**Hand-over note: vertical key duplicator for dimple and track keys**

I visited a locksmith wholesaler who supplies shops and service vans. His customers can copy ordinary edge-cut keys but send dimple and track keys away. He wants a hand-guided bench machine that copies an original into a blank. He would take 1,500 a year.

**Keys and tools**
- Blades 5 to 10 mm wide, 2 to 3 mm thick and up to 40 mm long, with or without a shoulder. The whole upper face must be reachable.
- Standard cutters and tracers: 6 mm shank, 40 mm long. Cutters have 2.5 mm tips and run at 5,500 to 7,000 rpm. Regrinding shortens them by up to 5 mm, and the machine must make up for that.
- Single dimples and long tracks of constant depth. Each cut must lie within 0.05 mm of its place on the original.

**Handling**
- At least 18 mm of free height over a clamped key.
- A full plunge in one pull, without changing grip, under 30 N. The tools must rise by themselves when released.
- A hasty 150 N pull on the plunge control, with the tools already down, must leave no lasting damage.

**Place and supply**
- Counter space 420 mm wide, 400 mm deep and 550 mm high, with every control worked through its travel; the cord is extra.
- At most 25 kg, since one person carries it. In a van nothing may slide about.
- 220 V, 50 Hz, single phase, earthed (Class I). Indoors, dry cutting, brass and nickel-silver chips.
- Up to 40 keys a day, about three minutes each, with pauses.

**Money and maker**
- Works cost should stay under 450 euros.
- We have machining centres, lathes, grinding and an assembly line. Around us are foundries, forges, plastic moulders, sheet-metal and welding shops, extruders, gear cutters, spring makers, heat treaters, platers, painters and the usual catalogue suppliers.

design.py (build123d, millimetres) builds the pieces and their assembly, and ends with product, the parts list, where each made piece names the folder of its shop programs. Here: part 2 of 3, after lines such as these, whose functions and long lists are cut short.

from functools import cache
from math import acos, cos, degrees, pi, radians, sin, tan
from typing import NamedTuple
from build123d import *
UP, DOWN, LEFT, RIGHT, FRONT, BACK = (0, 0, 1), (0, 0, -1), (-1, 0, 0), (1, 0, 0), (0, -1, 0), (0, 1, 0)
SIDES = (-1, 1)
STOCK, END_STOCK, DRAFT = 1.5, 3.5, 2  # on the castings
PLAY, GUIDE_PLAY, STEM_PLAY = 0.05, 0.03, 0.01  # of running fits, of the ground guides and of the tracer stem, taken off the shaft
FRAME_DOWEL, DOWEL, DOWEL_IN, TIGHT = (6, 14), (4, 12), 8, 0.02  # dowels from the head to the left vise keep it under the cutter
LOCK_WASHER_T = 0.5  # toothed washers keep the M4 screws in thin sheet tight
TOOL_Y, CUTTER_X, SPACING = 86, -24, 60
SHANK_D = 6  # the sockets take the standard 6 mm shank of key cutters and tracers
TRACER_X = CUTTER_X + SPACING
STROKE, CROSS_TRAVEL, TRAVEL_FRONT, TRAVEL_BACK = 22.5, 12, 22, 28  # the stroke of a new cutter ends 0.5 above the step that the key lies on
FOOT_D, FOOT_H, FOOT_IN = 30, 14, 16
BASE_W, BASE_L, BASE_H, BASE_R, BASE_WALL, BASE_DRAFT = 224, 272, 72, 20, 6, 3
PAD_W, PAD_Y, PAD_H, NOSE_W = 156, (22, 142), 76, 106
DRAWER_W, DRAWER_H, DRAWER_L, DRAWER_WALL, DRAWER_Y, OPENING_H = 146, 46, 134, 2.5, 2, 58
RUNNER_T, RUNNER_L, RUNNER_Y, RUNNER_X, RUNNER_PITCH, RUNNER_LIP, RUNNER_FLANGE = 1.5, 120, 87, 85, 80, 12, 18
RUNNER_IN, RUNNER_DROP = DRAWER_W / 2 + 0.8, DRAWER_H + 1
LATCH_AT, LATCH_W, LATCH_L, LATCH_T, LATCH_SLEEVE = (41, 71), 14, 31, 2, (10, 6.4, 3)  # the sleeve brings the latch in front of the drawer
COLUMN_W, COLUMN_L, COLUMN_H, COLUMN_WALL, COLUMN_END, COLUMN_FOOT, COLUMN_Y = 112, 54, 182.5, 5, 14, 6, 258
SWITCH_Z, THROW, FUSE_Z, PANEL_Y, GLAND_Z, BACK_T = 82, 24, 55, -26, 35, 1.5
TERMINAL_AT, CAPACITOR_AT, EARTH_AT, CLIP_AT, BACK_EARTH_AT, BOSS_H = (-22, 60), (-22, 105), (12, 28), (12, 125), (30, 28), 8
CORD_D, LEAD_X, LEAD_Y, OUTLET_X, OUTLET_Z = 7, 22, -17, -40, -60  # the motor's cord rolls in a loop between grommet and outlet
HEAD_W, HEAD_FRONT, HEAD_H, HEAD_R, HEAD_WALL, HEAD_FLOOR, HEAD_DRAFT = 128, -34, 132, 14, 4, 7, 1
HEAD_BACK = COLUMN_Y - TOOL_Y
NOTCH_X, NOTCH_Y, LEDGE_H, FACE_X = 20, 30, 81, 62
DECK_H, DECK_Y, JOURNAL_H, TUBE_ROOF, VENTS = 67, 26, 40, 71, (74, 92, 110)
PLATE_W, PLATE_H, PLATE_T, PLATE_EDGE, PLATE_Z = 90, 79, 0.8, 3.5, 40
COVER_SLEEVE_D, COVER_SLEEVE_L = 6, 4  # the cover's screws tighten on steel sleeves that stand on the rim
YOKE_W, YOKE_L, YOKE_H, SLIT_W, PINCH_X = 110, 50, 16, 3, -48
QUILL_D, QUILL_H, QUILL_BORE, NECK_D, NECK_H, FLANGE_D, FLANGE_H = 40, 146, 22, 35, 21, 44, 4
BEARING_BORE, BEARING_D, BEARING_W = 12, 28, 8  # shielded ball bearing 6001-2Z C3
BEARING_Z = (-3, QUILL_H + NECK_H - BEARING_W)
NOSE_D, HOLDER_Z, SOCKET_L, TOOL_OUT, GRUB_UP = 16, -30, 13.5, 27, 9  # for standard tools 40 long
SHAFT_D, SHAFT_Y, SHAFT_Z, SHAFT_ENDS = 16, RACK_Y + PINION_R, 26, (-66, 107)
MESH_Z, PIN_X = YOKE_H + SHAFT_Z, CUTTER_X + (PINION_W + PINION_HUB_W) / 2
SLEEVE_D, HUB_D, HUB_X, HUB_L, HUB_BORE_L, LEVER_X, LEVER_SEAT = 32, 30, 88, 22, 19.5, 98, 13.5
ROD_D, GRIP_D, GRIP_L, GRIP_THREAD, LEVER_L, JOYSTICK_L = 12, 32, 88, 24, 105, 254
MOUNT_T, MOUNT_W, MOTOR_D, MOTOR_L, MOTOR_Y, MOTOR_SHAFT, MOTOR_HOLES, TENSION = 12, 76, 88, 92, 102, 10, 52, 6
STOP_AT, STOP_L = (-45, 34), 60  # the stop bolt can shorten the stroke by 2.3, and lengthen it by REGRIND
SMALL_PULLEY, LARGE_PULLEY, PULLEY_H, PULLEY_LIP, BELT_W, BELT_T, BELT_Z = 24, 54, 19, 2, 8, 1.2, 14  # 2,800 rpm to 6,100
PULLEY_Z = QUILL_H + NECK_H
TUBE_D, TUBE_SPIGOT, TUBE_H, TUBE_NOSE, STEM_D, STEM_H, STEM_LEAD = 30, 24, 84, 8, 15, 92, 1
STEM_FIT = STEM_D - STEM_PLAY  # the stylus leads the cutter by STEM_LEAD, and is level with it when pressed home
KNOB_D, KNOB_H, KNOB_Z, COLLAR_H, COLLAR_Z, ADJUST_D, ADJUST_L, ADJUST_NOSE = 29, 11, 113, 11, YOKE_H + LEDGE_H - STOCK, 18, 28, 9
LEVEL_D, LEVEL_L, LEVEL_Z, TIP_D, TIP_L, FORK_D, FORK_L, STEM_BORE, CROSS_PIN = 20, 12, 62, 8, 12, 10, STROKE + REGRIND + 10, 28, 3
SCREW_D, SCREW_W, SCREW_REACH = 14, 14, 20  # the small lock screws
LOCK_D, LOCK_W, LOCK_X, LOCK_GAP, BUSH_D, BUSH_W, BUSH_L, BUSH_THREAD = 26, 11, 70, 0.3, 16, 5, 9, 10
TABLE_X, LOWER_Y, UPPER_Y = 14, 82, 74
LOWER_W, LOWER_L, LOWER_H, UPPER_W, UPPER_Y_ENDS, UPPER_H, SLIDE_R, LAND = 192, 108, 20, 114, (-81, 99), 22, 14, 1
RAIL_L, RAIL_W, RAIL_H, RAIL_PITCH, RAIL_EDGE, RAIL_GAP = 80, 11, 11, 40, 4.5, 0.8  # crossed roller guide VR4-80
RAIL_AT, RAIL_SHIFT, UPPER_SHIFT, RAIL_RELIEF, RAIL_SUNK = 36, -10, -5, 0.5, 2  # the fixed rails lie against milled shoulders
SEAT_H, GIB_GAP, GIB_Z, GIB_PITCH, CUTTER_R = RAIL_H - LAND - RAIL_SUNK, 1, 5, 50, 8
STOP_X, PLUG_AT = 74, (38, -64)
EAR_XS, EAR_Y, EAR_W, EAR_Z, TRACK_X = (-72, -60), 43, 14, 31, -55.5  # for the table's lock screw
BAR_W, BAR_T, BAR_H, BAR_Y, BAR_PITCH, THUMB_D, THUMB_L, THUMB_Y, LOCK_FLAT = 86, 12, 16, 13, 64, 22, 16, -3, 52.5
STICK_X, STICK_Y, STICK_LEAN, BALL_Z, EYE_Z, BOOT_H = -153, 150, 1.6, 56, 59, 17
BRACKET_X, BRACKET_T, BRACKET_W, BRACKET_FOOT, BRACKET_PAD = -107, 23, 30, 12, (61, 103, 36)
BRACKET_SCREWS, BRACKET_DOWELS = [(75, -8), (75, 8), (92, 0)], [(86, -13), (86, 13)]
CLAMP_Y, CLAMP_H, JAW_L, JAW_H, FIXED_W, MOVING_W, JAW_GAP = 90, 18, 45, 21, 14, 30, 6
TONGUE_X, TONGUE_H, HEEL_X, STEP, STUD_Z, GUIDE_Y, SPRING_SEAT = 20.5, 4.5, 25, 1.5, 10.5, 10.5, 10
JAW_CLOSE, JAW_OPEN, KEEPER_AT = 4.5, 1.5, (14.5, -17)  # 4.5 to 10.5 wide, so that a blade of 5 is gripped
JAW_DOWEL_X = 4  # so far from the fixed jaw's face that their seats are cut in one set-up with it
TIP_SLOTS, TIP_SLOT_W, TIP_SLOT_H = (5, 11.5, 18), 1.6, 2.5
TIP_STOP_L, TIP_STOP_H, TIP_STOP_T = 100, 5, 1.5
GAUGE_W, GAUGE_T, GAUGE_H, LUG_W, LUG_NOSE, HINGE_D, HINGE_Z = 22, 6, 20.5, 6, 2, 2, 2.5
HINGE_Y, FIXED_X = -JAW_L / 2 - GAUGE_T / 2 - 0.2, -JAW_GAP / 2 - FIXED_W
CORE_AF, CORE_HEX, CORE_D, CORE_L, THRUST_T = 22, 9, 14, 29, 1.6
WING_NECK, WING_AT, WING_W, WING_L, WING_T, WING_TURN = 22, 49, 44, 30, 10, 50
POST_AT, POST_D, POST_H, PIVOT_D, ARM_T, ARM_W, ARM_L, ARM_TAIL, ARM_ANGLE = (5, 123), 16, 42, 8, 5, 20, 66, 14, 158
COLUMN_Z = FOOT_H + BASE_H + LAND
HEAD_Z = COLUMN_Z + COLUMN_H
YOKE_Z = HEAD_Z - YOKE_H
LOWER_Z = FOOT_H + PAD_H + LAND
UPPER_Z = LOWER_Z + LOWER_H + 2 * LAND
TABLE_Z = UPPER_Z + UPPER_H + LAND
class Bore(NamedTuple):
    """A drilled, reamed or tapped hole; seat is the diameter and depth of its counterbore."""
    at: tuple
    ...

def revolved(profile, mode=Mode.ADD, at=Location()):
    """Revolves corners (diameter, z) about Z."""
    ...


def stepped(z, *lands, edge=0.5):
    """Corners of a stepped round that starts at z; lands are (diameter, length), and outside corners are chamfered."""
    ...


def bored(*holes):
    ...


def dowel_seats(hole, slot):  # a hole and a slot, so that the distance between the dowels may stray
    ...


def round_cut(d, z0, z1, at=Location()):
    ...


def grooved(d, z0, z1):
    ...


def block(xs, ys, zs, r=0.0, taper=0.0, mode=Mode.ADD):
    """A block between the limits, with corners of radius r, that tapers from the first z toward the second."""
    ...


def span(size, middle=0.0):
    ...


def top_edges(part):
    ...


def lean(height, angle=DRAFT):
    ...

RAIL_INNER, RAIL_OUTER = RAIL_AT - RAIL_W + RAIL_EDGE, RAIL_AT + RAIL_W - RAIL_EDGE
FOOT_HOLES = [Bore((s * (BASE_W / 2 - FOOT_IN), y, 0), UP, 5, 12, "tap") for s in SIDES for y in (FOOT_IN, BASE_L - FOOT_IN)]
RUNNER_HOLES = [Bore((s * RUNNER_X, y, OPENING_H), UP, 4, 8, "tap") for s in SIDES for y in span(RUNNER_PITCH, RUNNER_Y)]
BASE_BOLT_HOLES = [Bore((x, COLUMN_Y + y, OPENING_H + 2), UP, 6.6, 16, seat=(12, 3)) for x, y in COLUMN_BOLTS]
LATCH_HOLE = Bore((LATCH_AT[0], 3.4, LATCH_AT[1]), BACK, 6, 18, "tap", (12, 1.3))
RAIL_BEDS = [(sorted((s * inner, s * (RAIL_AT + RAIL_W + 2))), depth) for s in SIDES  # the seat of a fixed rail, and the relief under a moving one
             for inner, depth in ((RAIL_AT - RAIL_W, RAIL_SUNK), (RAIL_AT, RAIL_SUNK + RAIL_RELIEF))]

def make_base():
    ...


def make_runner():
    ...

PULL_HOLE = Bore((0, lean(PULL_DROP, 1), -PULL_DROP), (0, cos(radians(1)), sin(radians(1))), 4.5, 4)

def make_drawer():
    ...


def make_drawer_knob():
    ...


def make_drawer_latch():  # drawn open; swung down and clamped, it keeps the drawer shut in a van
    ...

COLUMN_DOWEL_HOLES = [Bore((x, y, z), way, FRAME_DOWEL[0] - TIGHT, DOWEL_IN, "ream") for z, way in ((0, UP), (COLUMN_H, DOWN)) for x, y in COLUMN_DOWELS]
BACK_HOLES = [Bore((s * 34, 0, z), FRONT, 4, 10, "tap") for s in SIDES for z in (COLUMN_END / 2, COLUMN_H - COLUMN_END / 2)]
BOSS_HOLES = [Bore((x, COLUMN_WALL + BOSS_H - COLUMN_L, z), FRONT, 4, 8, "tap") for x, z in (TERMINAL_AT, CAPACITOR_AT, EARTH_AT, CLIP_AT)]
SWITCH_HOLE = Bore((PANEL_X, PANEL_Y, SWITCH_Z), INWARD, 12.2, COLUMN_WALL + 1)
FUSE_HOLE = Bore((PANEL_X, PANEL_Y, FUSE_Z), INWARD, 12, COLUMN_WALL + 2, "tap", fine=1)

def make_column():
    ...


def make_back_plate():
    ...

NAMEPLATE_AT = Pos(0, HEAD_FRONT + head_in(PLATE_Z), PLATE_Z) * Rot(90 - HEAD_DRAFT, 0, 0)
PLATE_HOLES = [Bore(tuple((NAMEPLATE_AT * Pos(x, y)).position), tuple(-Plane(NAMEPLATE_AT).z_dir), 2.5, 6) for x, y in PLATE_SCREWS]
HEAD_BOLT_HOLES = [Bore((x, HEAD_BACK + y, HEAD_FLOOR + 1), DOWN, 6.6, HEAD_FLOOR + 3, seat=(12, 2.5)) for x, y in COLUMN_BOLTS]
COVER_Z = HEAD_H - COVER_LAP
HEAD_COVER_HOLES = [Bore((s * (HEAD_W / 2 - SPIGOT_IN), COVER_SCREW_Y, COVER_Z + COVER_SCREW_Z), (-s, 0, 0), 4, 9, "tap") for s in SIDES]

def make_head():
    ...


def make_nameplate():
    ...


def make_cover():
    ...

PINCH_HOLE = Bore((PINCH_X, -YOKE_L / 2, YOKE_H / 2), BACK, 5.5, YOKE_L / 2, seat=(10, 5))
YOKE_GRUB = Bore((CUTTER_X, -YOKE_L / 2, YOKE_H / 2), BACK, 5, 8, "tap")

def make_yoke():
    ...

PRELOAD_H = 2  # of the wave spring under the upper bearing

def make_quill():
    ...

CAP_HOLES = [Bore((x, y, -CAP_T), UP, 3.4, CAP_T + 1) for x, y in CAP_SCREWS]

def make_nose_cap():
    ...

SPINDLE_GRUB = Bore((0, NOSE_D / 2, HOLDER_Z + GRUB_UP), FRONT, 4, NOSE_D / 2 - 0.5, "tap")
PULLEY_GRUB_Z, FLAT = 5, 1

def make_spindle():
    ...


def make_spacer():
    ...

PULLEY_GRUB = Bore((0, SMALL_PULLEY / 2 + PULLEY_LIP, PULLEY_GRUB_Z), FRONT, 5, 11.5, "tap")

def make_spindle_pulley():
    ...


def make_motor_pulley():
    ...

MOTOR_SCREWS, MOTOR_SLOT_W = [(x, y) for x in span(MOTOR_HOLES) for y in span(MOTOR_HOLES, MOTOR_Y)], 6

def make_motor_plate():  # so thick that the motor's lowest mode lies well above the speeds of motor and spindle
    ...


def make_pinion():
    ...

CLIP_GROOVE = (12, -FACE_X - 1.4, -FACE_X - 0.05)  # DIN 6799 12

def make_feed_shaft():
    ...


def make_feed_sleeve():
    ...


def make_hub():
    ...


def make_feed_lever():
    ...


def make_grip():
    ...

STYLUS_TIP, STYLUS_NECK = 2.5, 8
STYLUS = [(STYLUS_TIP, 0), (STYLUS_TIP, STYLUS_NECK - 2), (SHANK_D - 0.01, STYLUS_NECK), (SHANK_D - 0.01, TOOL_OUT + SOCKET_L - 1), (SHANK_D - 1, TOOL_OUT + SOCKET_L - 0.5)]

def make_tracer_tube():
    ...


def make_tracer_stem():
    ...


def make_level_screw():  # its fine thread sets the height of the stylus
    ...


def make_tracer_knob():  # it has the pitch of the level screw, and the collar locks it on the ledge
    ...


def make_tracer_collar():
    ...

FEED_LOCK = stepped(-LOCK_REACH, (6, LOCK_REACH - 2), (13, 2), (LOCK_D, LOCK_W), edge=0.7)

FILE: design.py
FEED_LOCK_RELIEF = (4.6, -4, -2)
BUSH = stepped(-BUSH_L, (BUSH_THREAD, BUSH_L), (BUSH_D, BUSH_W), edge=0.7)
BUSH_RELIEF = (BUSH_THREAD - 1.4, -2, 0)
LOCK_SCREW, LOCK_SCREW_RELIEF = stepped(-SCREW_REACH, (6, SCREW_REACH), (SCREW_D, SCREW_W), edge=0.7), (4.6, -2, 0)


def make_lock_screw():  # one clamps the stem, pressed home, for track keys; one holds the table from front to back, and one the drawer's latch
    with BuildPart() as screw:
        revolved(LOCK_SCREW)
        grooved(*LOCK_SCREW_RELIEF)
    return screw.part


def make_feed_lock():  # bears on the tracer tube and so holds the feed
    with BuildPart() as screw:
        revolved(FEED_LOCK)
        grooved(*FEED_LOCK_RELIEF)
    return screw.part


def make_lock_bush():
    with BuildPart() as bush:
        revolved(BUSH)
        grooved(*BUSH_RELIEF)
        round_cut(6, -BUSH_L, BUSH_W)
    return bush.part


# ---------------------------------------------------------------- cross slide
CHANNEL = (-RAIL_AT - RAIL_W, RAIL_AT + RAIL_W + GIB_GAP)
LOWER_POCKET = (span(RAIL_L + 2 * CROSS_TRAVEL + 16), CHANNEL)
UPPER_POCKET = (CHANNEL, (LOWER_Y + RAIL_SHIFT - UPPER_Y - RAIL_L / 2 - TRAVEL_BACK, LOWER_Y + RAIL_SHIFT - UPPER_Y + RAIL_L / 2 + TRAVEL_FRONT))
LOWER_RELIEF = (LOWER_POCKET[0], span(2 * RAIL_AT))  # over the fixed rails
UPPER_RELIEFS = [(span(2 * RAIL_AT), UPPER_POCKET[1]), *[(CHANNEL, span(20, y - s * 10)) for y, s in zip(UPPER_POCKET[1], SIDES)]]
LOWER_TOP, UPPER_TOP = LOWER_H + LAND, UPPER_H + LAND
LOWER_RAIL_SEATS = [Bore((x, s * RAIL_OUTER, LOWER_TOP), DOWN, 6, 14, seat=(9, 6)) for s in SIDES for x in span(RAIL_PITCH)]
LOWER_BEDS = [(xs, span(LOWER_L + 16), (LOWER_TOP - depth, LOWER_TOP + STOCK)) for xs, depth in RAIL_BEDS]
LOWER_RAIL_HOLES = [Bore((s * RAIL_INNER, y, LOWER_TOP - RAIL_SUNK), DOWN, 4, 12, "tap") for s in SIDES for y in span(RAIL_PITCH, RAIL_SHIFT)]
LOWER_STOP_HOLES = [Bore((s * STOP_X, 0, LOWER_H), DOWN, 5, LOWER_H + 2, "tap", (12, 8)) for s in SIDES]
LOWER_GIB_HOLES = [Bore((x, LOWER_L / 2, GIB_Z), FRONT, 4, 8, "tap", (9, 0.5)) for x in span(GIB_PITCH)]
LOCK_RECESS = (span(60, -TABLE_X), (-LOWER_L / 2, -LOCK_FLAT))
EAR_TOP, EAR_HOLE = EAR_Z + EAR_W / 2, Bore((EAR_XS[0], EAR_Y, EAR_Z), RIGHT, 6, EAR_XS[1] - EAR_XS[0] + 2, "tap")
LOCK_TRACK = (span(TRAVEL_FRONT + TRAVEL_BACK + 12, LOWER_Y + EAR_Y - UPPER_Y + (TRAVEL_FRONT - TRAVEL_BACK) / 2), span(12, LOWER_Z + EAR_Z - UPPER_Z))  # its screw bears here
UPPER_RAIL_SEATS = [Bore((s * RAIL_OUTER, y, UPPER_TOP), DOWN, 6, 16, seat=(11, 7)) for s in SIDES for y in span(RAIL_PITCH, UPPER_SHIFT)]
PLUG_HOLES = [Bore((s * PLUG_AT[0], PLUG_AT[1], UPPER_H), DOWN, 5.5, 15, seat=(11, 6)) for s in SIDES]
UPPER_GIB_HOLES = [Bore((UPPER_W / 2, y, GIB_Z), LEFT, 4, 11, "tap", (9, 0.5)) for y in span(GIB_PITCH)]
CLAMP_SCREWS, CLAMP_DOWELS = [(0, y) for y in span(30)], [(x, 0) for x in span(SPACING)]
TABLE_HOLES = [Bore((x - TABLE_X, y - UPPER_Y, UPPER_TOP), DOWN, d, 16.5, "tap") for x, y, d in (
    *[(TABLE_X + x, CLAMP_Y + y, 5) for x, y in CLAMP_SCREWS], *[(BRACKET_X + x, STICK_Y + y, 5) for x, y in BRACKET_SCREWS], (*POST_AT, 6))]
TABLE_DOWEL_HOLES = [Bore((x0 + x - TABLE_X, y0 + y - UPPER_Y, UPPER_TOP), DOWN, DOWEL[0] - TIGHT, DOWEL[1] / 2, "ream")
                     for x0, y0, dowels in ((TABLE_X, CLAMP_Y, CLAMP_DOWELS), (BRACKET_X, STICK_Y, BRACKET_DOWELS)) for x, y in dowels]
OVAL_W = 15


def slide_outside(xs, ys, height, land, r):
    with BuildPart() as body:
        block(xs, ys, (-STOCK, height), SLIDE_R, DRAFT)
        fillet(top_edges(body), 2.5)
        block(*land, (height, height + LAND + STOCK), r, 15)
    return body.part


def slide_hollow(xs, ys):
    with BuildPart() as room:
        block((xs[0] + STOCK, xs[1] - STOCK), (ys[0] + STOCK, ys[1] - STOCK), (-STOCK, SEAT_H - STOCK), CUTTER_R, DRAFT)
        fillet(top_edges(room), 3)
    return room.part


def lower_outside():
    with BuildPart() as body:
        block(EAR_XS, span(EAR_W, EAR_Y), (LOWER_H, EAR_TOP), 3, DRAFT)
        fillet(top_edges(body), 2)
        add(slide_outside(span(LOWER_W), span(LOWER_L), LOWER_H, (span(2 * RAIL_INNER), span(LOWER_L - 8)), 4))
    return body.part


def upper_outside():
    return slide_outside(span(UPPER_W), UPPER_Y_ENDS, UPPER_H, (span(UPPER_W - 8), (CLAMP_Y - UPPER_Y - JAW_L / 2, UPPER_Y_ENDS[1] - 4)), SLIDE_R - 3)


def make_lower_slide():
    with BuildPart() as slide:
        add(lower_outside())
        split(bisect_by=Plane.XY)
        block(span(2 * RAIL_AT), span(LOWER_L), (LOWER_TOP, EAR_TOP), mode=Mode.SUBTRACT)
        for bed in LOWER_BEDS:
            block(*bed, mode=Mode.SUBTRACT)
        block(*LOWER_POCKET, (0, SEAT_H), CUTTER_R, mode=Mode.SUBTRACT)
        block(*LOWER_RELIEF, (0, SEAT_H + RAIL_RELIEF), CUTTER_R, mode=Mode.SUBTRACT)
        block(*LOCK_RECESS, (0, LOWER_H), mode=Mode.SUBTRACT)
        bored(*LOWER_RAIL_SEATS, *LOWER_RAIL_HOLES, *LOWER_STOP_HOLES, *LOWER_GIB_HOLES, EAR_HOLE)
    return slide.part

def make_upper_slide():
    with BuildPart() as slide:
        add(upper_outside())
        block(span(2 * UPPER_W), span(4 * UPPER_W), (0, UPPER_TOP), mode=Mode.INTERSECT)
        block(*UPPER_POCKET, (0, SEAT_H), CUTTER_R, mode=Mode.SUBTRACT)
        for relief in UPPER_RELIEFS:
            block(*relief, (0, SEAT_H + RAIL_RELIEF), CUTTER_R, mode=Mode.SUBTRACT)
        with BuildSketch(Plane.YZ.offset(TRACK_X)), Locations(tuple(sum(ends) / 2 for ends in LOCK_TRACK)):
            RectangleRounded(*[b - a for a, b in LOCK_TRACK], 4.5)
        extrude(amount=-2, mode=Mode.SUBTRACT)
        bored(*UPPER_RAIL_SEATS, *PLUG_HOLES, *UPPER_GIB_HOLES, *TABLE_HOLES, *TABLE_DOWEL_HOLES)
        for hole in UPPER_RAIL_SEATS[2:]:  # the right rail is set sideways
            with BuildSketch(hole.place()):
                SlotOverall(OVAL_W, hole.seat[0], 0)
            extrude(amount=hole.seat[1], mode=Mode.SUBTRACT)
    return slide.part


BAR_HOLES = [Bore((x, 0, BAR_H), DOWN, 5.5, BAR_H + 1, seat=(9.5, 5.5)) for x in span(BAR_PITCH)]
BAR_THREAD = Bore((0, -BAR_T / 2, BAR_H / 2), BACK, 8, BAR_T + 2.5, "tap")
THUMB_REACH = LOWER_Y - LOCK_FLAT - LOCK_GAP - THUMB_Y
SLIDE_LOCK = stepped(-THUMB_REACH, (6, 7), (8, THUMB_REACH - 7), (THUMB_D, THUMB_L), edge=0.9)
SLIDE_LOCK_RELIEF = (6.2, -2.5, 0)
TOMMY_HOLE = Bore((THUMB_D / 2, 0, THUMB_L / 2), LEFT, 6, 9)


def make_lock_bar():
    with BuildPart() as bar:
        block(span(BAR_W), span(BAR_T), (0, BAR_H))
        bored(*BAR_HOLES, BAR_THREAD)
    return bar.part


def make_slide_lock():  # bears on the lower slide and so holds the cross travel
    with BuildPart() as screw:
        revolved(SLIDE_LOCK)
        grooved(*SLIDE_LOCK_RELIEF)
        bored(TOMMY_HOLE)
    return screw.part


BRACKET_HOLES = [Bore((x, y, BRACKET_FOOT), DOWN, 5.5, BRACKET_FOOT + 2, seat=(10, 5)) for x, y in BRACKET_SCREWS]
BRACKET_DOWEL_HOLES = [Bore((x, y, 0), UP, DOWEL[0], DOWEL[1] / 2 + 1, "ream") for x, y in BRACKET_DOWELS]
EYE_FACE = 8
EYE_HOLE = Bore((-BRACKET_T / 2, 0, EYE_Z), RIGHT, 12, BRACKET_T + 3, "tap", (28, BRACKET_T / 2 - EYE_FACE))


@cache
def cast_bracket():
    with BuildPart() as bracket:
        block(span(BRACKET_T), span(BRACKET_W), (-STOCK, EYE_Z + 12.5), 0, DRAFT)
        fillet(top_edges(bracket).filter_by(Axis.X), 12)
        block((-BRACKET_T / 2, BRACKET_PAD[0] + 10), span(BRACKET_W), (-STOCK, BRACKET_FOOT), 0, DRAFT)
        fillet(bracket.edges().filter_by(Axis.Y).filter_by_position(Axis.Z, BRACKET_FOOT, BRACKET_FOOT).sort_by(Axis.X)[0], 5)
        block(BRACKET_PAD[:2], span(BRACKET_PAD[2]), (-STOCK, BRACKET_FOOT), 8, DRAFT)
        with BuildSketch(Plane.XZ):
            Polygon((0, 6), (BRACKET_PAD[0] + 16, 6), (0, 47), align=None)
        rib = extrude(amount=5, both=True, mode=Mode.PRIVATE)
        add(rib & Solid.extrude_taper(Face.make_rect(200, 8), (0, 0, 50), DRAFT))
    return bracket.part


def make_bracket():
    with BuildPart() as bracket:
        add(cast_bracket())
        split(bisect_by=Plane.XY)
        bored(*BRACKET_HOLES, EYE_HOLE)
        dowel_seats(*BRACKET_DOWEL_HOLES)
    return bracket.part


# ---------------------------------------------------------------- clamps
VISE_XS = (CUTTER_X, TRACER_X)
JAW_THREADS = [Bore((FIXED_X + FIXED_W / 2, y, 0), UP, 5, 10, "tap") for y in span(33)]
CLAMP_HOLES = [Bore((x, y, CLAMP_H), DOWN, 5.5, CLAMP_H + 1, seat=(9.5, 8)) for x, y in CLAMP_SCREWS]
VISE_HOLES = [Bore((CUTTER_X - TABLE_X + hole.at[0], hole.at[1], 0), UP, 5.5, CLAMP_H + 1, seat=(9.5, 6)) for hole in JAW_THREADS]
SET_HOLES = [Bore((FIXED_X + 6, y, JAW_H), DOWN, 4.6, JAW_H + 1, seat=(7.6, 7.5)) for y in span(34)]  # the right vise is set to the tools, and screwed down from above
SET_THREADS = [Bore((TRACER_X - TABLE_X + hole.at[0], hole.at[1], CLAMP_H), DOWN, 4, 9, "tap") for hole in SET_HOLES]
JAW_DOWEL_HOLES = [Bore((JAW_DOWEL_X, y, TONGUE_H), DOWN, DOWEL[0], TONGUE_H + 1, "ream") for y in span(32)]
VISE_DOWEL_HOLES = [Bore((CUTTER_X - TABLE_X + hole.at[0], hole.at[1], CLAMP_H), DOWN, DOWEL[0] - TIGHT, DOWEL_IN, "ream") for hole in JAW_DOWEL_HOLES]
CLAMP_DOWEL_HOLES = [Bore((x, y, 0), UP, DOWEL[0], depth, "ream") for (x, y), depth in zip(CLAMP_DOWELS, (CLAMP_H + 1, DOWEL[1] / 2 + 1))]
CLAMP_RELIEFS = [((s * (UPPER_W / 2 - 6), s * (UPPER_W / 2 + 10)), span(30)) for s in SIDES]
RELIEF_H = 4


def make_clamp_base():
    with BuildPart() as base:
        block(span(UPPER_W), span(JAW_L), (0, CLAMP_H))
        for relief in CLAMP_RELIEFS:
            block(*relief, (CLAMP_H - RELIEF_H, CLAMP_H), 6.5, mode=Mode.SUBTRACT)
        bored(*CLAMP_HOLES, *VISE_HOLES, *VISE_DOWEL_HOLES, *SET_THREADS)
        dowel_seats(*CLAMP_DOWEL_HOLES)
    return base.part


def stud_hole(x, way, depth, tapped):
    return Bore((x, 0, STUD_Z), way, 8, depth, "tap") if tapped else Bore((x, 0, STUD_Z), way, 8.5, depth)


def fixed_jaw_holes(tapped):
    return [stud_hole(FIXED_X, RIGHT, FIXED_W + 2.5, tapped), *[Bore((FIXED_X, s * GUIDE_Y, STUD_Z), RIGHT, 4.98, FIXED_W + 1, "ream") for s in SIDES]]


def moving_jaw_holes(tapped):
    guides = [Bore((JAW_GAP / 2, s * GUIDE_Y, STUD_Z), RIGHT, 5.1, MOVING_W + 1, seat=(8, SPRING_SEAT)) for s in SIDES]
    return [stud_hole(JAW_GAP / 2, RIGHT, 22 if tapped else MOVING_W + 1, tapped), *guides]


HINGE_HOLE = Bore((-LUG_W / 2, HINGE_Y, HINGE_Z), RIGHT, HINGE_D, LUG_W + 1)
OIL_HOLE = Bore((21, -JAW_L / 2, STUD_Z), BACK, 2.5, JAW_L / 2 - GUIDE_Y)  # in the left vise
KEEPER_HOLE = Bore((*KEEPER_AT, JAW_H), DOWN, 4, JAW_H - TONGUE_H + 2, "tap", (8.5, 2.5))
KEY_STEP = (span(JAW_GAP + 2 * STEP), span(JAW_L + 10), (JAW_H - STEP, JAW_H))
KEEPER_SLOT = ((KEEPER_AT[0] - JAW_CLOSE - 2.2, KEEPER_AT[0] + JAW_OPEN + 2), span(4.5, KEEPER_AT[1]))

def jaw_top(xs):
    """The step that the key lies on, and the cross slots for a tip stop."""
    block(*KEY_STEP, mode=Mode.SUBTRACT)
    for y in TIP_SLOTS:
        block(xs, span(TIP_SLOT_W, y), (JAW_H - TIP_SLOT_H, JAW_H), mode=Mode.SUBTRACT)


def make_fixed_jaw(tapped):
    with BuildPart() as jaw:
        block((FIXED_X, -JAW_GAP / 2), span(JAW_L), (0, JAW_H))
        block((FIXED_X, TONGUE_X), span(JAW_L), (0, TONGUE_H))
        block(span(LUG_W), (HINGE_Y - LUG_NOSE, -JAW_L / 2), (0, TONGUE_H))
        jaw_top((FIXED_X, 0))
        block(*KEEPER_SLOT, (0, TONGUE_H), 2, mode=Mode.SUBTRACT)
        bored(*fixed_jaw_holes(tapped), *(SET_HOLES if tapped else JAW_THREADS), HINGE_HOLE)
        if not tapped:
            dowel_seats(*JAW_DOWEL_HOLES)
    return jaw.part


def make_moving_jaw(tapped):
    with BuildPart() as jaw:
        block((JAW_GAP / 2, JAW_GAP / 2 + MOVING_W), span(JAW_L), (PLAY, JAW_H))
        block((0, HEEL_X), span(JAW_L), (0, TONGUE_H + PLAY), mode=Mode.SUBTRACT)
        jaw_top((0, JAW_GAP + MOVING_W))
        bored(*moving_jaw_holes(tapped), KEEPER_HOLE, *[OIL_HOLE] * tapped)
    return jaw.part


GAUGE_HOLE = Bore((-GAUGE_W / 2, 0, 0), RIGHT, HINGE_D + 0.4, GAUGE_W + 1)
GAUGE_SLOT = (LUG_W + 0.3, 4)
BLADE_NOTCH = ((-JAW_GAP / 2 - STEP - 0.3, JAW_GAP / 2 + STEP + JAW_OPEN + 0.3), span(GAUGE_T + 12), (-GAUGE_H, HINGE_Z + STEP + 0.5 - JAW_H))  # the blade lies in it


def make_shoulder_stop():  # hangs down, and is swung up against the jaws for the key's shoulder to butt on its flat
    with BuildPart() as stop:
        with BuildSketch(Plane.YZ):
            Rectangle(GAUGE_T, GAUGE_H, align=(Align.CENTER, Align.MAX))
            Circle(GAUGE_T / 2)
        extrude(amount=GAUGE_W / 2, both=True)
        block(span(GAUGE_SLOT[0]), span(GAUGE_T), (-GAUGE_SLOT[1], GAUGE_T), mode=Mode.SUBTRACT)
        block(*BLADE_NOTCH, mode=Mode.SUBTRACT)
        bored(GAUGE_HOLE)
    return stop.part


def tip_stop_plan():
    with BuildSketch() as plan:
        Rectangle(TIP_STOP_L, TIP_STOP_H, align=(Align.CENTER, Align.MIN))
        Rectangle(16, 3 * TIP_STOP_H, align=(Align.CENTER, Align.MIN))
        fillet(plan.vertices(), 1.5)
    return plan.sketch


def make_tip_stop():  # stands in the cross slots of both vises while keys without a shoulder are clamped; it is kept in the drawer
    with BuildPart() as bar:
        extrude(tip_stop_plan(), TIP_STOP_T)
    return bar.part


CORE_THREAD = Bore((0, 0, -CORE_HEX), UP, 8, 27, "tap")
CORE_SHANK = stepped(-1, (CORE_D, CORE_L + 1))


def make_knob_core():
    with BuildPart() as core:
        with BuildSketch():
            RegularPolygon(CORE_AF / 2, 6, major_radius=False)
        extrude(amount=-CORE_HEX)
        revolved(CORE_SHANK)
        bored(CORE_THREAD)
    return core.part


@cache
def wing_form():
    with BuildPart() as wing:
        with BuildSketch(Plane.XZ), Locations((0, WING_AT)):
            Ellipse(WING_W / 2, WING_L / 2)
        extrude(amount=WING_T / 2, both=True)
        fillet(wing.edges().filter_by(GeomType.ELLIPSE), 3.5)
        for s in SIDES:  # sunk panels
            with BuildSketch(Plane.XZ.offset(s * WING_T / 2)), Locations((0, WING_AT)):
                Ellipse(WING_W / 2 - 5, WING_L / 2 - 5)
            extrude(amount=-s * 0.8, mode=Mode.SUBTRACT)
        with BuildSketch(Plane.XZ):
            with BuildLine():
                Polyline((0, WING_AT - 10.5), (0, 0), (WING_NECK / 2, 0), (WING_NECK / 2 - 0.5, CORE_L))
                TangentArc((WING_NECK / 2 - 0.5, CORE_L), (3, WING_AT - 10.5), tangent=(-0.5, CORE_L))
                Line((3, WING_AT - 10.5), (0, WING_AT - 10.5))
            make_face()
        revolve()
    return wing.part


def make_wing_knob():  # moulded over the knurled core
    with BuildPart() as knob:
        add(wing_form())
        revolved(CORE_SHANK, Mode.SUBTRACT)
    return knob.part


POST = stepped(-10, (6, 10), (POST_D, POST_H), (PIVOT_D - 0.1, ARM_T + 0.7))
POST_RELIEF = (4.6, -2, 0)
POST_THREAD = Bore((0, 0, POST[-1][1]), DOWN, 5, 11, "tap")
POST_TOMMY = Bore((POST_D / 2, 0, 12), LEFT, 4, POST_D + 1)  # to tighten it by


def make_post():
    with BuildPart() as post:
        revolved(POST)
        grooved(*POST_RELIEF)
        bored(POST_THREAD, POST_TOMMY)
    return post.part


def arm_plan():
    with BuildSketch() as plan:
        Polygon((-ARM_TAIL, -ARM_W / 2), (ARM_L - 10, -ARM_W / 2), (ARM_L, 0), (ARM_L, ARM_W / 2), (-ARM_TAIL, ARM_W / 2), align=None)
        fillet(plan.vertices(), 1)
        Circle((PIVOT_D + 0.2) / 2, mode=Mode.SUBTRACT)
    return plan.sketch


def make_gauge_arm():
    with BuildPart() as arm:
        extrude(arm_plan(), ARM_T)
    return arm.part


# ---------------------------------------------------------------- springs: wire, outside diameter, active coils, free and fitted length
RETURN_SPRING = (3.2, 50, 6.5, 131, QUILL_H - YOKE_H - DECK_H)
TRACER_SPRING = (0.8, 7.2, 7, 20, STEM_BORE + STEM_LEAD - TIP_L)
JAW_SPRING = (0.7, 7.2, 7, 22, JAW_GAP + SPRING_SEAT)


def ring(d, bore, height):
    with BuildPart() as part:
        revolved([(d, 0), (d, height)])
        round_cut(bore, 0, height)
    return part.part


def make_spring(wire, d, coils, free, fitted):
    return ring(d, d - 2 * wire, fitted)


# ---------------------------------------------------------------- bought parts
# Lock washers are drawn without teeth, spring washers without waves, and bearings without balls
def hexagon(af, z0, z1, mode=Mode.ADD):
    with BuildSketch(Plane.XY.offset(z0)) as plan:
        RegularPolygon(af / 2, 6, major_radius=False)
    extrude(plan.sketch, z1 - z0, mode=mode)


def solid_of(profile):
    with BuildPart() as part:
        revolved(profile)
    return part.part


def cap_screw(d, length):
    head, key = {4: (7, 3), 5: (8.5, 4), 6: (10, 5)}[d]
    with BuildPart() as screw:
        revolved([(d - 1, -length), (d, 0.5 - length), (d, 0), (head, 0), (head, 0.9 * d), (0.9 * head, d)])
        hexagon(key, 0.45 * d, d, Mode.SUBTRACT)
    return screw.part


def button_screw(d, length):
    head, height, key = {3: (5.7, 1.65, 2), 4: (7.6, 2.2, 2.5), 5: (9.5, 2.75, 3)}[d]
    with BuildPart() as screw:
        revolved([(0.8 * d, -length), (d, 0.1 * d - length), (d, 0), (head, 0), (head, 0.15 * height), (0.9 * head, 0.4 * height), (0.4 * head, height)])
        hexagon(key, 0.4 * height, height, Mode.SUBTRACT)
    return screw.part


def drive_screw():  # the ridges beside its three grooves yield in the drilled hole
    with BuildPart() as screw:
        with BuildSketch(Plane.XZ):
            with BuildLine():
                Polyline((0, 1.7), (0, -5), (1, -5), (1.25, -4), (1.25, 0), (2.4, 0))
                TangentArc((0, 1.7), (2.4, 0), tangent=(1, 0))
            make_face()
        revolve()
        with BuildSketch(), PolarLocations(1.1, 3):
            Circle(0.2)
        extrude(amount=-4)
        with BuildSketch(), PolarLocations(1.25, 3, 18):
            Circle(0.25)
        extrude(amount=-4, mode=Mode.SUBTRACT)
    return screw.part


def hex_bolt(d, af, length):
    with BuildPart() as bolt:
        revolved(stepped(-length, (d, length + 1)))
        hexagon(af, 0, 4)
    return bolt.part


def set_screw(d, length):
    with BuildPart() as screw:
        revolved([(0.76 * d, -length), (d, 0.12 * d - length), (d, 0)])
        hexagon(d / 2, -0.4 * length, 0, Mode.SUBTRACT)
    return screw.part


def nut(d, af, height):
    with BuildPart() as part:
        hexagon(af, 0, height)
        round_cut(d, 0, height)
    return part.part


def dowel(d, length):
    return solid_of(stepped(0, (d, length), edge=d / 10))


def spring_pin(d, length):  # drawn squeezed and without its slit
    return ring(d + 0.08, 0.6 * d, length)


def stud(d, length):
    return solid_of(stepped(-length, (d, length)))


def clip():
    with BuildPart() as part:
        add(ring(23, 12, 1.3))
        block((0, 12), span(10), (0, 1.3), mode=Mode.SUBTRACT)
    return part.part


def foot():
    with BuildPart() as part:
        revolved([(FOOT_D - 3, -FOOT_H), (FOOT_D, 0)])
        fillet(part.faces().sort_by(Axis.Z)[0].edges(), 2)
        round_cut(12, -FOOT_H, -4)
        round_cut(5.3, -4, 0)
    return part.part


def plug(d, hole, crown):
    with BuildPart() as part:
        with BuildSketch(Plane.XZ):
            with BuildLine():
                Polyline((0, crown), (0, -2.5), (hole / 2 - 0.3, -2.5), (hole / 2 + 0.3, -1.2), (hole / 2 - 0.1, -1.2), (hole / 2 - 0.1, 0), (d / 2, 0), (d / 2, 0.5))
                TangentArc((0, crown), (d / 2, 0.5), tangent=(1, 0))
            make_face()
        revolve()
    return part.part


def rail(moving):
    """One rail of a crossed roller guide along Y; the rollers are drawn as a ridge on the moving one."""
    vee = lambda tip: Polygon((tip, RAIL_H / 2), (tip + 4, RAIL_H / 2 - 4), (tip + 4, RAIL_H / 2 + 4), align=None, mode=Mode.ADD if moving else Mode.SUBTRACT)
    with BuildPart() as part:
        with BuildSketch(Plane.XZ):
            with Locations((RAIL_GAP if moving else -RAIL_W, 0)):
                Rectangle(RAIL_W - RAIL_GAP, RAIL_H, align=Align.MIN)
            vee(PLAY - 3 if moving else -3)
        extrude(amount=RAIL_L / 2, both=True)
        for y in span(RAIL_PITCH):
            if moving:
                round_cut(5, 0, 2 * RAIL_H, Pos(RAIL_W - RAIL_EDGE, y))
            else:
                bored(Bore((RAIL_EDGE - RAIL_W, y, RAIL_H), DOWN, 4.3, RAIL_H, seat=(8, 4.2)))
    return part.part


def rod_end():
    with BuildPart() as eye:
        Cylinder(16, 12)
        fillet(eye.edges().filter_by(GeomType.CIRCLE), 3)
        revolved([(11.8, 12), (11.8, 19), (12, 19), (12, 54)], at=Rot(0, 90, 0))
        Sphere(11.15, mode=Mode.SUBTRACT)
    return eye.part


def rod_end_ball():
    with BuildPart() as ball:
        Sphere(11.1)
        Cylinder(12, 16, mode=Mode.INTERSECT)
        Hole(ROD_D / 2)
    return ball.part


SOCKET_REACH, SOCKET_THREAD, BALL_THREAD = 36, 16, 12  # ball joint SQ8-RS


def ball_socket():
    with BuildPart() as socket:
        revolved([(24, -8.5), (24, 4)])
        fillet(socket.edges().filter_by(GeomType.CIRCLE), 3)
        revolved([(7, 9), (7, 11), (12.5, 15), (12.5, SOCKET_REACH)], at=Rot(0, 90, 0))
        with BuildSketch(Plane.YZ.offset(SOCKET_REACH)):
            RegularPolygon(14 / 2, 6, major_radius=False)
        extrude(amount=-8)
        round_cut(8, SOCKET_REACH - SOCKET_THREAD, SOCKET_REACH, Rot(0, 90, 0))
        Sphere(6.3, mode=Mode.SUBTRACT)
    return socket.part


def ball_stud():  # its rubber boot is drawn as a rigid part of it
    with BuildPart() as part:
        revolved([(25, 7.5), (25, BOOT_H)])
        fillet(top_edges(part), 4)
        Sphere(6.25)
        revolved([(6, 0), (6, 8), (8, 8), (8, BOOT_H + BALL_THREAD)])
    return part.part


def cutter():
    with BuildPart() as tool:
        revolved([(STYLUS_TIP, 0), (STYLUS_TIP, 11), (SHANK_D - 0.01, 13), *STYLUS[-2:]])
        with BuildSketch() as flutes, PolarLocations(1.2, 2):
            Circle(0.8)
        for face in flutes.faces():
            add(Solid.extrude_linear_with_rotation(face, (0, 0, 0), (0, 0, 9), 300), mode=Mode.SUBTRACT)
    return tool.part

MOTOR_SHAFT_L, OUTLET_Y = NECK_H + PULLEY_H, HEAD_BACK + LEAD_Y - MOTOR_Y


def motor():  # an appliance motor, whose shaft, mounting holes and cord outlet are ordered to drawing
    with BuildPart() as part:
        revolved(stepped(-MOTOR_L, (MOTOR_D, MOTOR_L), edge=4))
        block(span(20, OUTLET_X + 3), (18, OUTLET_Y + 6), (4 - MOTOR_L, OUTLET_Z - 8), 4)
        revolved([(12, OUTLET_Z - 8), (10, OUTLET_Z)], at=Pos(OUTLET_X, OUTLET_Y))
        round_cut(MOTOR_SHAFT + 0.1, -MOTOR_L + 10, 0)
        round_cut(30, -MOTOR_L + 20, -20)
        for x, y in MOTOR_SCREWS:
            round_cut(5, -10, 0, Pos(x, y - MOTOR_Y))
    return part.part


def motor_shaft():
    with BuildPart() as part:
        revolved([(MOTOR_SHAFT, -MOTOR_L + 10.1), (MOTOR_SHAFT, -MOTOR_L + 20.1), (29, -MOTOR_L + 20.1), (29, -20.1), (MOTOR_SHAFT, -20.1), (MOTOR_SHAFT, MOTOR_SHAFT_L)])
        block(span(MOTOR_SHAFT), (MOTOR_SHAFT / 2 - FLAT, MOTOR_SHAFT), (NECK_H, MOTOR_SHAFT_L), mode=Mode.SUBTRACT)
    return part.part


def belt():
    way = Vector(-CUTTER_X, MOTOR_Y)
    slant = degrees(acos((SMALL_PULLEY - LARGE_PULLEY) / 2 / way.length))
    with BuildPart() as part:
        with BuildSketch():
            for grow, mode in ((BELT_T, Mode.ADD), (0, Mode.SUBTRACT)):
                wheels = [(Vector(CUTTER_X, 0), SMALL_PULLEY / 2 + grow), (Vector(0, MOTOR_Y), LARGE_PULLEY / 2 + grow)]
                touch = [[centre + way.normalized().rotate(Axis.Z, s * slant) * r for s in SIDES] for centre, r in wheels]
                with BuildLine():
                    for (centre, r), (a, b), s in zip(wheels, touch, SIDES):
                        ThreePointArc(a, centre + way.normalized() * (s * r), b)
                    for a, b in zip(*touch):
                        Line(a, b)
                make_face(mode=mode)
        extrude(amount=BELT_W / 2, both=True)
    return part.part


def lock_nut(d, bore, height):
    with BuildPart() as part:
        add(ring(d, bore, height))
        with PolarLocations(d / 2, 4):
            Box(4, 5, 2 * height, mode=Mode.SUBTRACT)
    return part.part


def switch_body():
    with BuildPart() as part:
        block(span(16), span(16), (-COLUMN_WALL - 20, -COLUMN_WALL))
        revolved([(12, -COLUMN_WALL), (12, 5)])
        round_cut(8, -2, 5)
        for x in span(10):
            block(span(0.8, x), span(6), (-COLUMN_WALL - 28, -COLUMN_WALL - 20))
    return part.part


def switch_lever():
    with BuildPart() as part:
        Sphere(3.95)
        revolved([(3, 0), (3.5, 16)])
        with Locations((0, 0, 16)):
            Sphere(2.2)
    return part.part


def fuse_holder():
    with BuildPart() as part:
        revolved([(10, -30), (10, -10), (12, -10), (12, 0), (14, 0), (14, 8.5), (13, 9)])
        for x in span(6):
            block(span(0.8, x), span(4), (-37, -30))
    return part.part


def terminal_block():
    with BuildPart() as part:
        block(span(36), span(20), (0, 14))
        bored(Bore((0, 0, 14), DOWN, 4.5, 14, seat=(9, 11)))
    return part.part


def capacitor():
    with BuildPart() as part:
        block(span(38), (8, 40), (0, 22), 2)
        block(span(12), (-6, 8), (0, 3))
        round_cut(4.5, 0, 3)
    return part.part


def gland():
    with BuildPart() as part:
        revolved([(16, -8), (16, 0), (15.2, 0), (15.2, 5.5), (21.2, 5.5), (21.2, 19), (15.2, 25)])
        hexagon(19, 0, 3.5)
        round_cut(7, -8, 25)
    return part.part


def grommet():
    with BuildPart() as part:
        revolved([(12.3, -22), (12.3, 0), (15, 0), (15, 1.5)])
        round_cut(CORD_D, -22, 1.5)
    return part.part


CLIP_LOOP = (CLIP_AT[0] - LEAD_X, 0, CORD_D / 2 + 1.5)


def cord_clip():
    with BuildPart() as part:
        block((CLIP_LOOP[0], 5), span(10), (0, 3))
        loop = Pos(CLIP_LOOP) * Rot(90, 0, 0)
        revolved([(CORD_D + 3, -5), (CORD_D + 3, 5)], at=loop)
        round_cut(CORD_D, -5, 5, loop)
        round_cut(4.5, 0, 3)
    return part.part


def mains_plug():
    with BuildPart() as part:
        block(span(50), (0, 45), (0, 36), 5)
        for x, z in ((-7, 9), (7, 9), (0, 22)):
            block(span(1.5, x), (45, 63), span(6, z))
    return part.part


if __name__ == "__main__":
    TO_X, TO_BACK, TO_FRONT = Rot(0, 90, 0), Rot(-90, 0, 0), Rot(90, 0, 0)  # turn a piece's Z that way
    base_at, column_at, head_at = Pos(0, 0, FOOT_H), Pos(0, COLUMN_Y, COLUMN_Z), Pos(0, TOOL_Y, HEAD_Z)
    drawer_at, cover_at = base_at * Pos(0, DRAWER_Y, OPENING_H - RUNNER_DROP + DRAWER_H), head_at * Pos(0, 0, COVER_Z)
    yoke_at = Pos(0, TOOL_Y, YOKE_Z)
    quill_at, tracer_at, mount_at = yoke_at * Pos(CUTTER_X, 0), yoke_at * Pos(TRACER_X, 0), yoke_at * Pos(0, 0, QUILL_H)
    pulleys_at = quill_at * Pos(0, 0, PULLEY_Z), yoke_at * Pos(0, MOTOR_Y, PULLEY_Z)
    knob_at, level_at = tracer_at * Pos(0, 0, KNOB_Z), tracer_at * Pos(0, 0, LEVEL_Z)
    stem_at, cap_at = level_at * Pos(0, 0, -STEM_LEAD - STEM_H), quill_at * Pos(0, 0, -FLANGE_H)
    shaft_at, lever_at = head_at * Pos(0, SHAFT_Y, SHAFT_Z) * TO_X, head_at * Pos(LEVER_X, SHAFT_Y, SHAFT_Z)
    lower_at, upper_at = Pos(TABLE_X, LOWER_Y, LOWER_Z), Pos(TABLE_X, UPPER_Y, UPPER_Z)
    cross_rails = [Pos(TABLE_X, LOWER_Y + s * RAIL_AT, LOWER_Z - LAND - RAIL_SUNK) * Rot(0, 0, s * 90) for s in SIDES]
    long_rails = lambda y: [Pos(TABLE_X + s * RAIL_AT, y, UPPER_Z - LAND - RAIL_SUNK) * Rot(0, 0, 90 - s * 90) for s in SIDES]
    latch_at = base_at * Pos(LATCH_HOLE.place().position) * Pos(0, -LATCH_SLEEVE[2]) * TO_FRONT
    locks = (tracer_at * Pos(0, STEM_FIT / 2 + LOCK_GAP + SCREW_REACH, YOKE_H / 2) * TO_BACK, lower_at * Pos(TRACK_X - LOCK_GAP - SCREW_REACH, EAR_Y, EAR_Z) * Rot(0, -90, 0),
             latch_at * Pos(0, 0, LATCH_T))
    bar_at, thumb_at = Pos(0, BAR_Y, FOOT_H + PAD_H), Pos(0, THUMB_Y, FOOT_H + PAD_H + BAR_H / 2) * TO_FRONT

    bracket_at, ball_at, eye_at = Pos(BRACKET_X, STICK_Y, TABLE_Z), Pos(STICK_X, STICK_Y, BALL_Z), Pos(STICK_X - lean(TABLE_Z + EYE_Z - BALL_Z, STICK_LEAN), STICK_Y, TABLE_Z + EYE_Z)
    tilt = Rot(0, -STICK_LEAN, 0)
    clamp_at, post_at = Pos(TABLE_X, CLAMP_Y, TABLE_Z), Pos(*POST_AT, TABLE_Z)
    vises = [Pos(x, CLAMP_Y, TABLE_Z + CLAMP_H) for x in VISE_XS]
    thrusts = [vises[0] * Pos(FIXED_X, 0, STUD_Z) * Rot(0, -90, 0), vises[1] * Pos(JAW_GAP / 2 + MOVING_W, 0, STUD_Z) * TO_X]
    wings = [at * Pos(0, 0, THRUST_T + CORE_HEX) * Rot(0, 0, s * (90 - WING_TURN)) for at, s in zip(thrusts, (1, -1))]
    hinges = [at * Pos(0, HINGE_Y, HINGE_Z) for at in vises]
    gibs = [(at * hole.place(), reach - hole.seat[1] - RAIL_AT - RAIL_W) for at, holes, reach in ((lower_at, LOWER_GIB_HOLES, LOWER_L / 2), (upper_at, UPPER_GIB_HOLES, UPPER_W / 2)) for hole in holes]
    switch_at, fuse_at, gland_at = column_at * SWITCH_HOLE.place(), column_at * FUSE_HOLE.place(), column_at * Pos(0, BACK_T, GLAND_Z) * TO_BACK
    terminal_at, capacitor_at, earth_at, clip_at = (column_at * Pos(hole.at) * TO_BACK * Rot(0, 0, 180) for hole in BOSS_HOLES)
    bond_at = column_at * Pos(BACK_EARTH_AT[0], 0, BACK_EARTH_AT[1]) * TO_FRONT
    plug_at = Pos(0, BASE_L + 40, 0)
    grip, m5x12, m5x16, m5x20, m6x16, m4x8 = make_grip(), cap_screw(5, 12), cap_screw(5, 16), cap_screw(5, 20), cap_screw(6, 16), button_screw(4, 8)
    runner, fixed_rail, moving_rail, core, wing, stop = make_runner(), rail(False), rail(True), make_knob_core(), make_wing_knob(), make_shoulder_stop()
    lock_washer = ring(8, 4.3, LOCK_WASHER_T)

    assembly = Compound(children=[
        base_at * make_base(),  # Base-1
        *[base_at * Pos(hole.at) * foot() for hole in FOOT_HOLES],  # Foot
        *[base_at * hole.place(-4) * m5x12 for hole in FOOT_HOLES],  # Foot screw
        *[base_at * Pos(0, RUNNER_Y, OPENING_H) * Rot(0, 0, a) * runner for a in (0, 180)],  # Runner
        *[base_at * hole.place(-RUNNER_T) * lock_washer for hole in RUNNER_HOLES],  # Runner lock washer
        *[base_at * hole.place(-RUNNER_T - LOCK_WASHER_T) * m4x8 for hole in RUNNER_HOLES],  # Runner screw
        drawer_at * make_drawer(),  # Drawer-1
        drawer_at * PULL_HOLE.place() * make_drawer_knob(),  # Drawer knob-1
        drawer_at * PULL_HOLE.place(DRAWER_WALL) * Rot(180, 0, 0) * m4x8,  # Drawer screw-1
        base_at * LATCH_HOLE.place() * ring(*LATCH_SLEEVE),  # Latch sleeve-1
        latch_at * make_drawer_latch(),  # Drawer latch-1
        column_at * make_column(),  # Column-1
        *[base_at * hole.place() * cap_screw(6, 20) for hole in BASE_BOLT_HOLES],  # Column bolt
        *[column_at * hole.place(hole.depth) * dowel(*FRAME_DOWEL) for hole in COLUMN_DOWEL_HOLES],  # Frame dowel
        column_at * Pos(0, BACK_T, 0) * TO_FRONT * make_back_plate(),  # Back plate-1
        *[column_at * hole.place(-BACK_T) * lock_washer for hole in BACK_HOLES],  # Back lock washer
        *[column_at * hole.place(-BACK_T - LOCK_WASHER_T) * m4x8 for hole in BACK_HOLES],  # Back screw
        switch_at * switch_body(),  # Switch-1
        Pos(switch_at.position) * Pos(2, 0) * Rot(0, 90 - THROW / 2, 0) * switch_lever(),  # Switch lever-1
        switch_at * nut(12, 14, 2.5),  # Switch nut-1
        fuse_at * fuse_holder(),  # Fuse holder-1
        terminal_at * terminal_block(),  # Terminal block-1
        capacitor_at * capacitor(),  # Capacitor-1
        clip_at * cord_clip(),  # Cord clip-1
        *[at * Pos(0, 0, 3) * m4x8 for at in (terminal_at, capacitor_at, clip_at)],  # Wiring screw
        earth_at * ring(9, 4.3, 0.8),  # Earth terminal-1
        earth_at * Pos(0, 0, 0.8) * lock_washer,  # Earth washer-1
        earth_at * Pos(0, 0, 1.3) * m4x8,  # Earth screw-1
        bond_at * Pos(0, 0, -BACK_T) * Rot(180, 0, 0) * m4x8,  # Earth screw-2
        bond_at * lock_washer,  # Earth washer-2
        bond_at * Pos(0, 0, 0.5) * ring(9, 4.3, 0.8),  # Earth terminal-2
        bond_at * Pos(0, 0, 1.3) * nut(4, 7, 3.2),  # Earth nut-1
        gland_at * gland(),  # Cable gland-1
        gland_at * Pos(0, 0, -BACK_T - 5) * nut(16, 22, 5),  # Gland nut-1
        plug_at * mains_plug(),  # Mains plug-1
        head_at * make_head(),  # Head-1
        *[head_at * hole.place() * m6x16 for hole in HEAD_BOLT_HOLES],  # Head bolt
        head_at * Pos(LEAD_X, HEAD_BACK + LEAD_Y, HEAD_FLOOR) * grommet(),  # Lead grommet-1
        head_at * NAMEPLATE_AT * make_nameplate(),  # Nameplate-1
        *[head_at * hole.place(-PLATE_T) * drive_screw() for hole in PLATE_HOLES],  # Nameplate screw
        cover_at * make_cover(),  # Cover-1
        *[head_at * hole.place() * ring(COVER_SLEEVE_D, 4.3, COVER_SLEEVE_L) for hole in HEAD_COVER_HOLES],  # Cover sleeve
        *[head_at * hole.place(-COVER_SLEEVE_L) * button_screw(4, 10) for hole in HEAD_COVER_HOLES],  # Cover screw
        yoke_at * make_yoke(),  # Yoke-1
        yoke_at * PINCH_HOLE.place() * cap_screw(5, 35),  # Pinch screw-1
        yoke_at * YOKE_GRUB.place((YOKE_L - QUILL_D + GUIDE_PLAY) / 2 - 5) * set_screw(5, 5),  # Yoke set screw-1
        quill_at * make_quill(),  # Quill-1
        cap_at * make_nose_cap(),  # Nose cap-1
        *[cap_at * hole.place() * button_screw(3, 8) for hole in CAP_HOLES],  # Cap screw
        quill_at * Pos(0, 0, YOKE_H + DECK_H) * make_spring(*RETURN_SPRING),  # Return spring-1
        *[quill_at * Pos(0, 0, z) * ring(BEARING_D, 17.1, BEARING_W) for z in BEARING_Z],  # Bearing outer ring
        *[quill_at * Pos(0, 0, z) * ring(17.1, BEARING_BORE, BEARING_W) for z in BEARING_Z],  # Bearing inner ring
        quill_at * Pos(0, 0, BEARING_Z[1] - PRELOAD_H) * ring(27.5, 22.5, PRELOAD_H),  # Bearing spring-1
        quill_at * make_spindle(),  # Spindle-1
        quill_at * Pos(0, 0, BEARING_Z[0] + BEARING_W) * make_spacer(),  # Spacer-1
        pulleys_at[0] * make_spindle_pulley(),  # Spindle pulley-1
        pulleys_at[0] * Pos(0, 0, PULLEY_H + 1) * ring(18, 10.5, 0.9),  # Spindle washer-1
        pulleys_at[0] * Pos(0, 0, PULLEY_H + 1.9) * nut(10, 16, 5),  # Spindle nut-1
        quill_at * Pos(0, 0, HOLDER_Z - TOOL_OUT) * cutter(),  # Cutter-1

        quill_at * SPINDLE_GRUB.place((NOSE_D - SHANK_D) / 2 - 4) * set_screw(4, 4),  # Tool screw-1
        mount_at * make_motor_plate(),  # Motor plate-1
        quill_at * Pos(0, 0, QUILL_H + MOUNT_T) * lock_nut(52, NECK_D, 9),  # Quill nut-1
        mount_at * Pos(*STOP_AT, STOP_L + STROKE - RETURN_SPRING[-1]) * hex_bolt(6, 10, STOP_L),  # Depth stop-1
        mount_at * Pos(*STOP_AT, MOUNT_T) * nut(6, 10, 5.2),  # Stop nut-1
        mount_at * Pos(0, MOTOR_Y) * motor(),  # Motor-1
        mount_at * Pos(0, MOTOR_Y) * motor_shaft(),  # Motor shaft-1
        *[mount_at * Pos(x, y, MOUNT_T) * ring(11, 5.3, 1.2) for x, y in MOTOR_SCREWS],  # Motor washer
        *[mount_at * Pos(x, y, MOUNT_T + 1.2) * m5x20 for x, y in MOTOR_SCREWS],  # Motor screw
        pulleys_at[1] * make_motor_pulley(),  # Motor pulley-1
        *[at * PULLEY_GRUB.place(PULLEY_GRUB.at[1] - d / 2 + FLAT - 8) * set_screw(5, 8) for at, d in zip(pulleys_at, (BEARING_BORE, MOTOR_SHAFT))],  # Pulley screw
        yoke_at * Pos(0, 0, PULLEY_Z + BELT_Z) * belt(),  # Belt-1
        shaft_at * make_feed_shaft(),  # Feed shaft-1
        shaft_at * Pos(0, 0, CUTTER_X) * make_pinion(),  # Pinion-1
        head_at * Pos(PIN_X, SHAFT_Y, SHAFT_Z - 12) * spring_pin(5, 24),  # Pinion pin-1
        shaft_at * Pos(0, 0, CLIP_GROOVE[1]) * clip(),  # Shaft clip-1
        shaft_at * Pos(0, 0, FACE_X + 0.2) * make_feed_sleeve(),  # Feed sleeve-1
        shaft_at * Pos(0, 0, HUB_X) * make_hub(),  # Hub-1
        lever_at * make_feed_lever(),  # Feed lever-1
        lever_at * Pos(0, 0, LEVER_L) * Rot(0, 0, 62) * grip,  # Grip-1
        tracer_at * make_tracer_tube(),  # Tracer tube-1
        tracer_at * Pos(0, 0, -6) * lock_nut(32, LEVEL_D, 6),  # Tube nut-1
        knob_at * make_tracer_knob(),  # Tracer knob-1
        tracer_at * Pos(0, 0, COLLAR_Z) * make_tracer_collar(),  # Tracer collar-1
        level_at * make_level_screw(),  # Level screw-1
        stem_at * make_tracer_stem(),  # Tracer stem-1
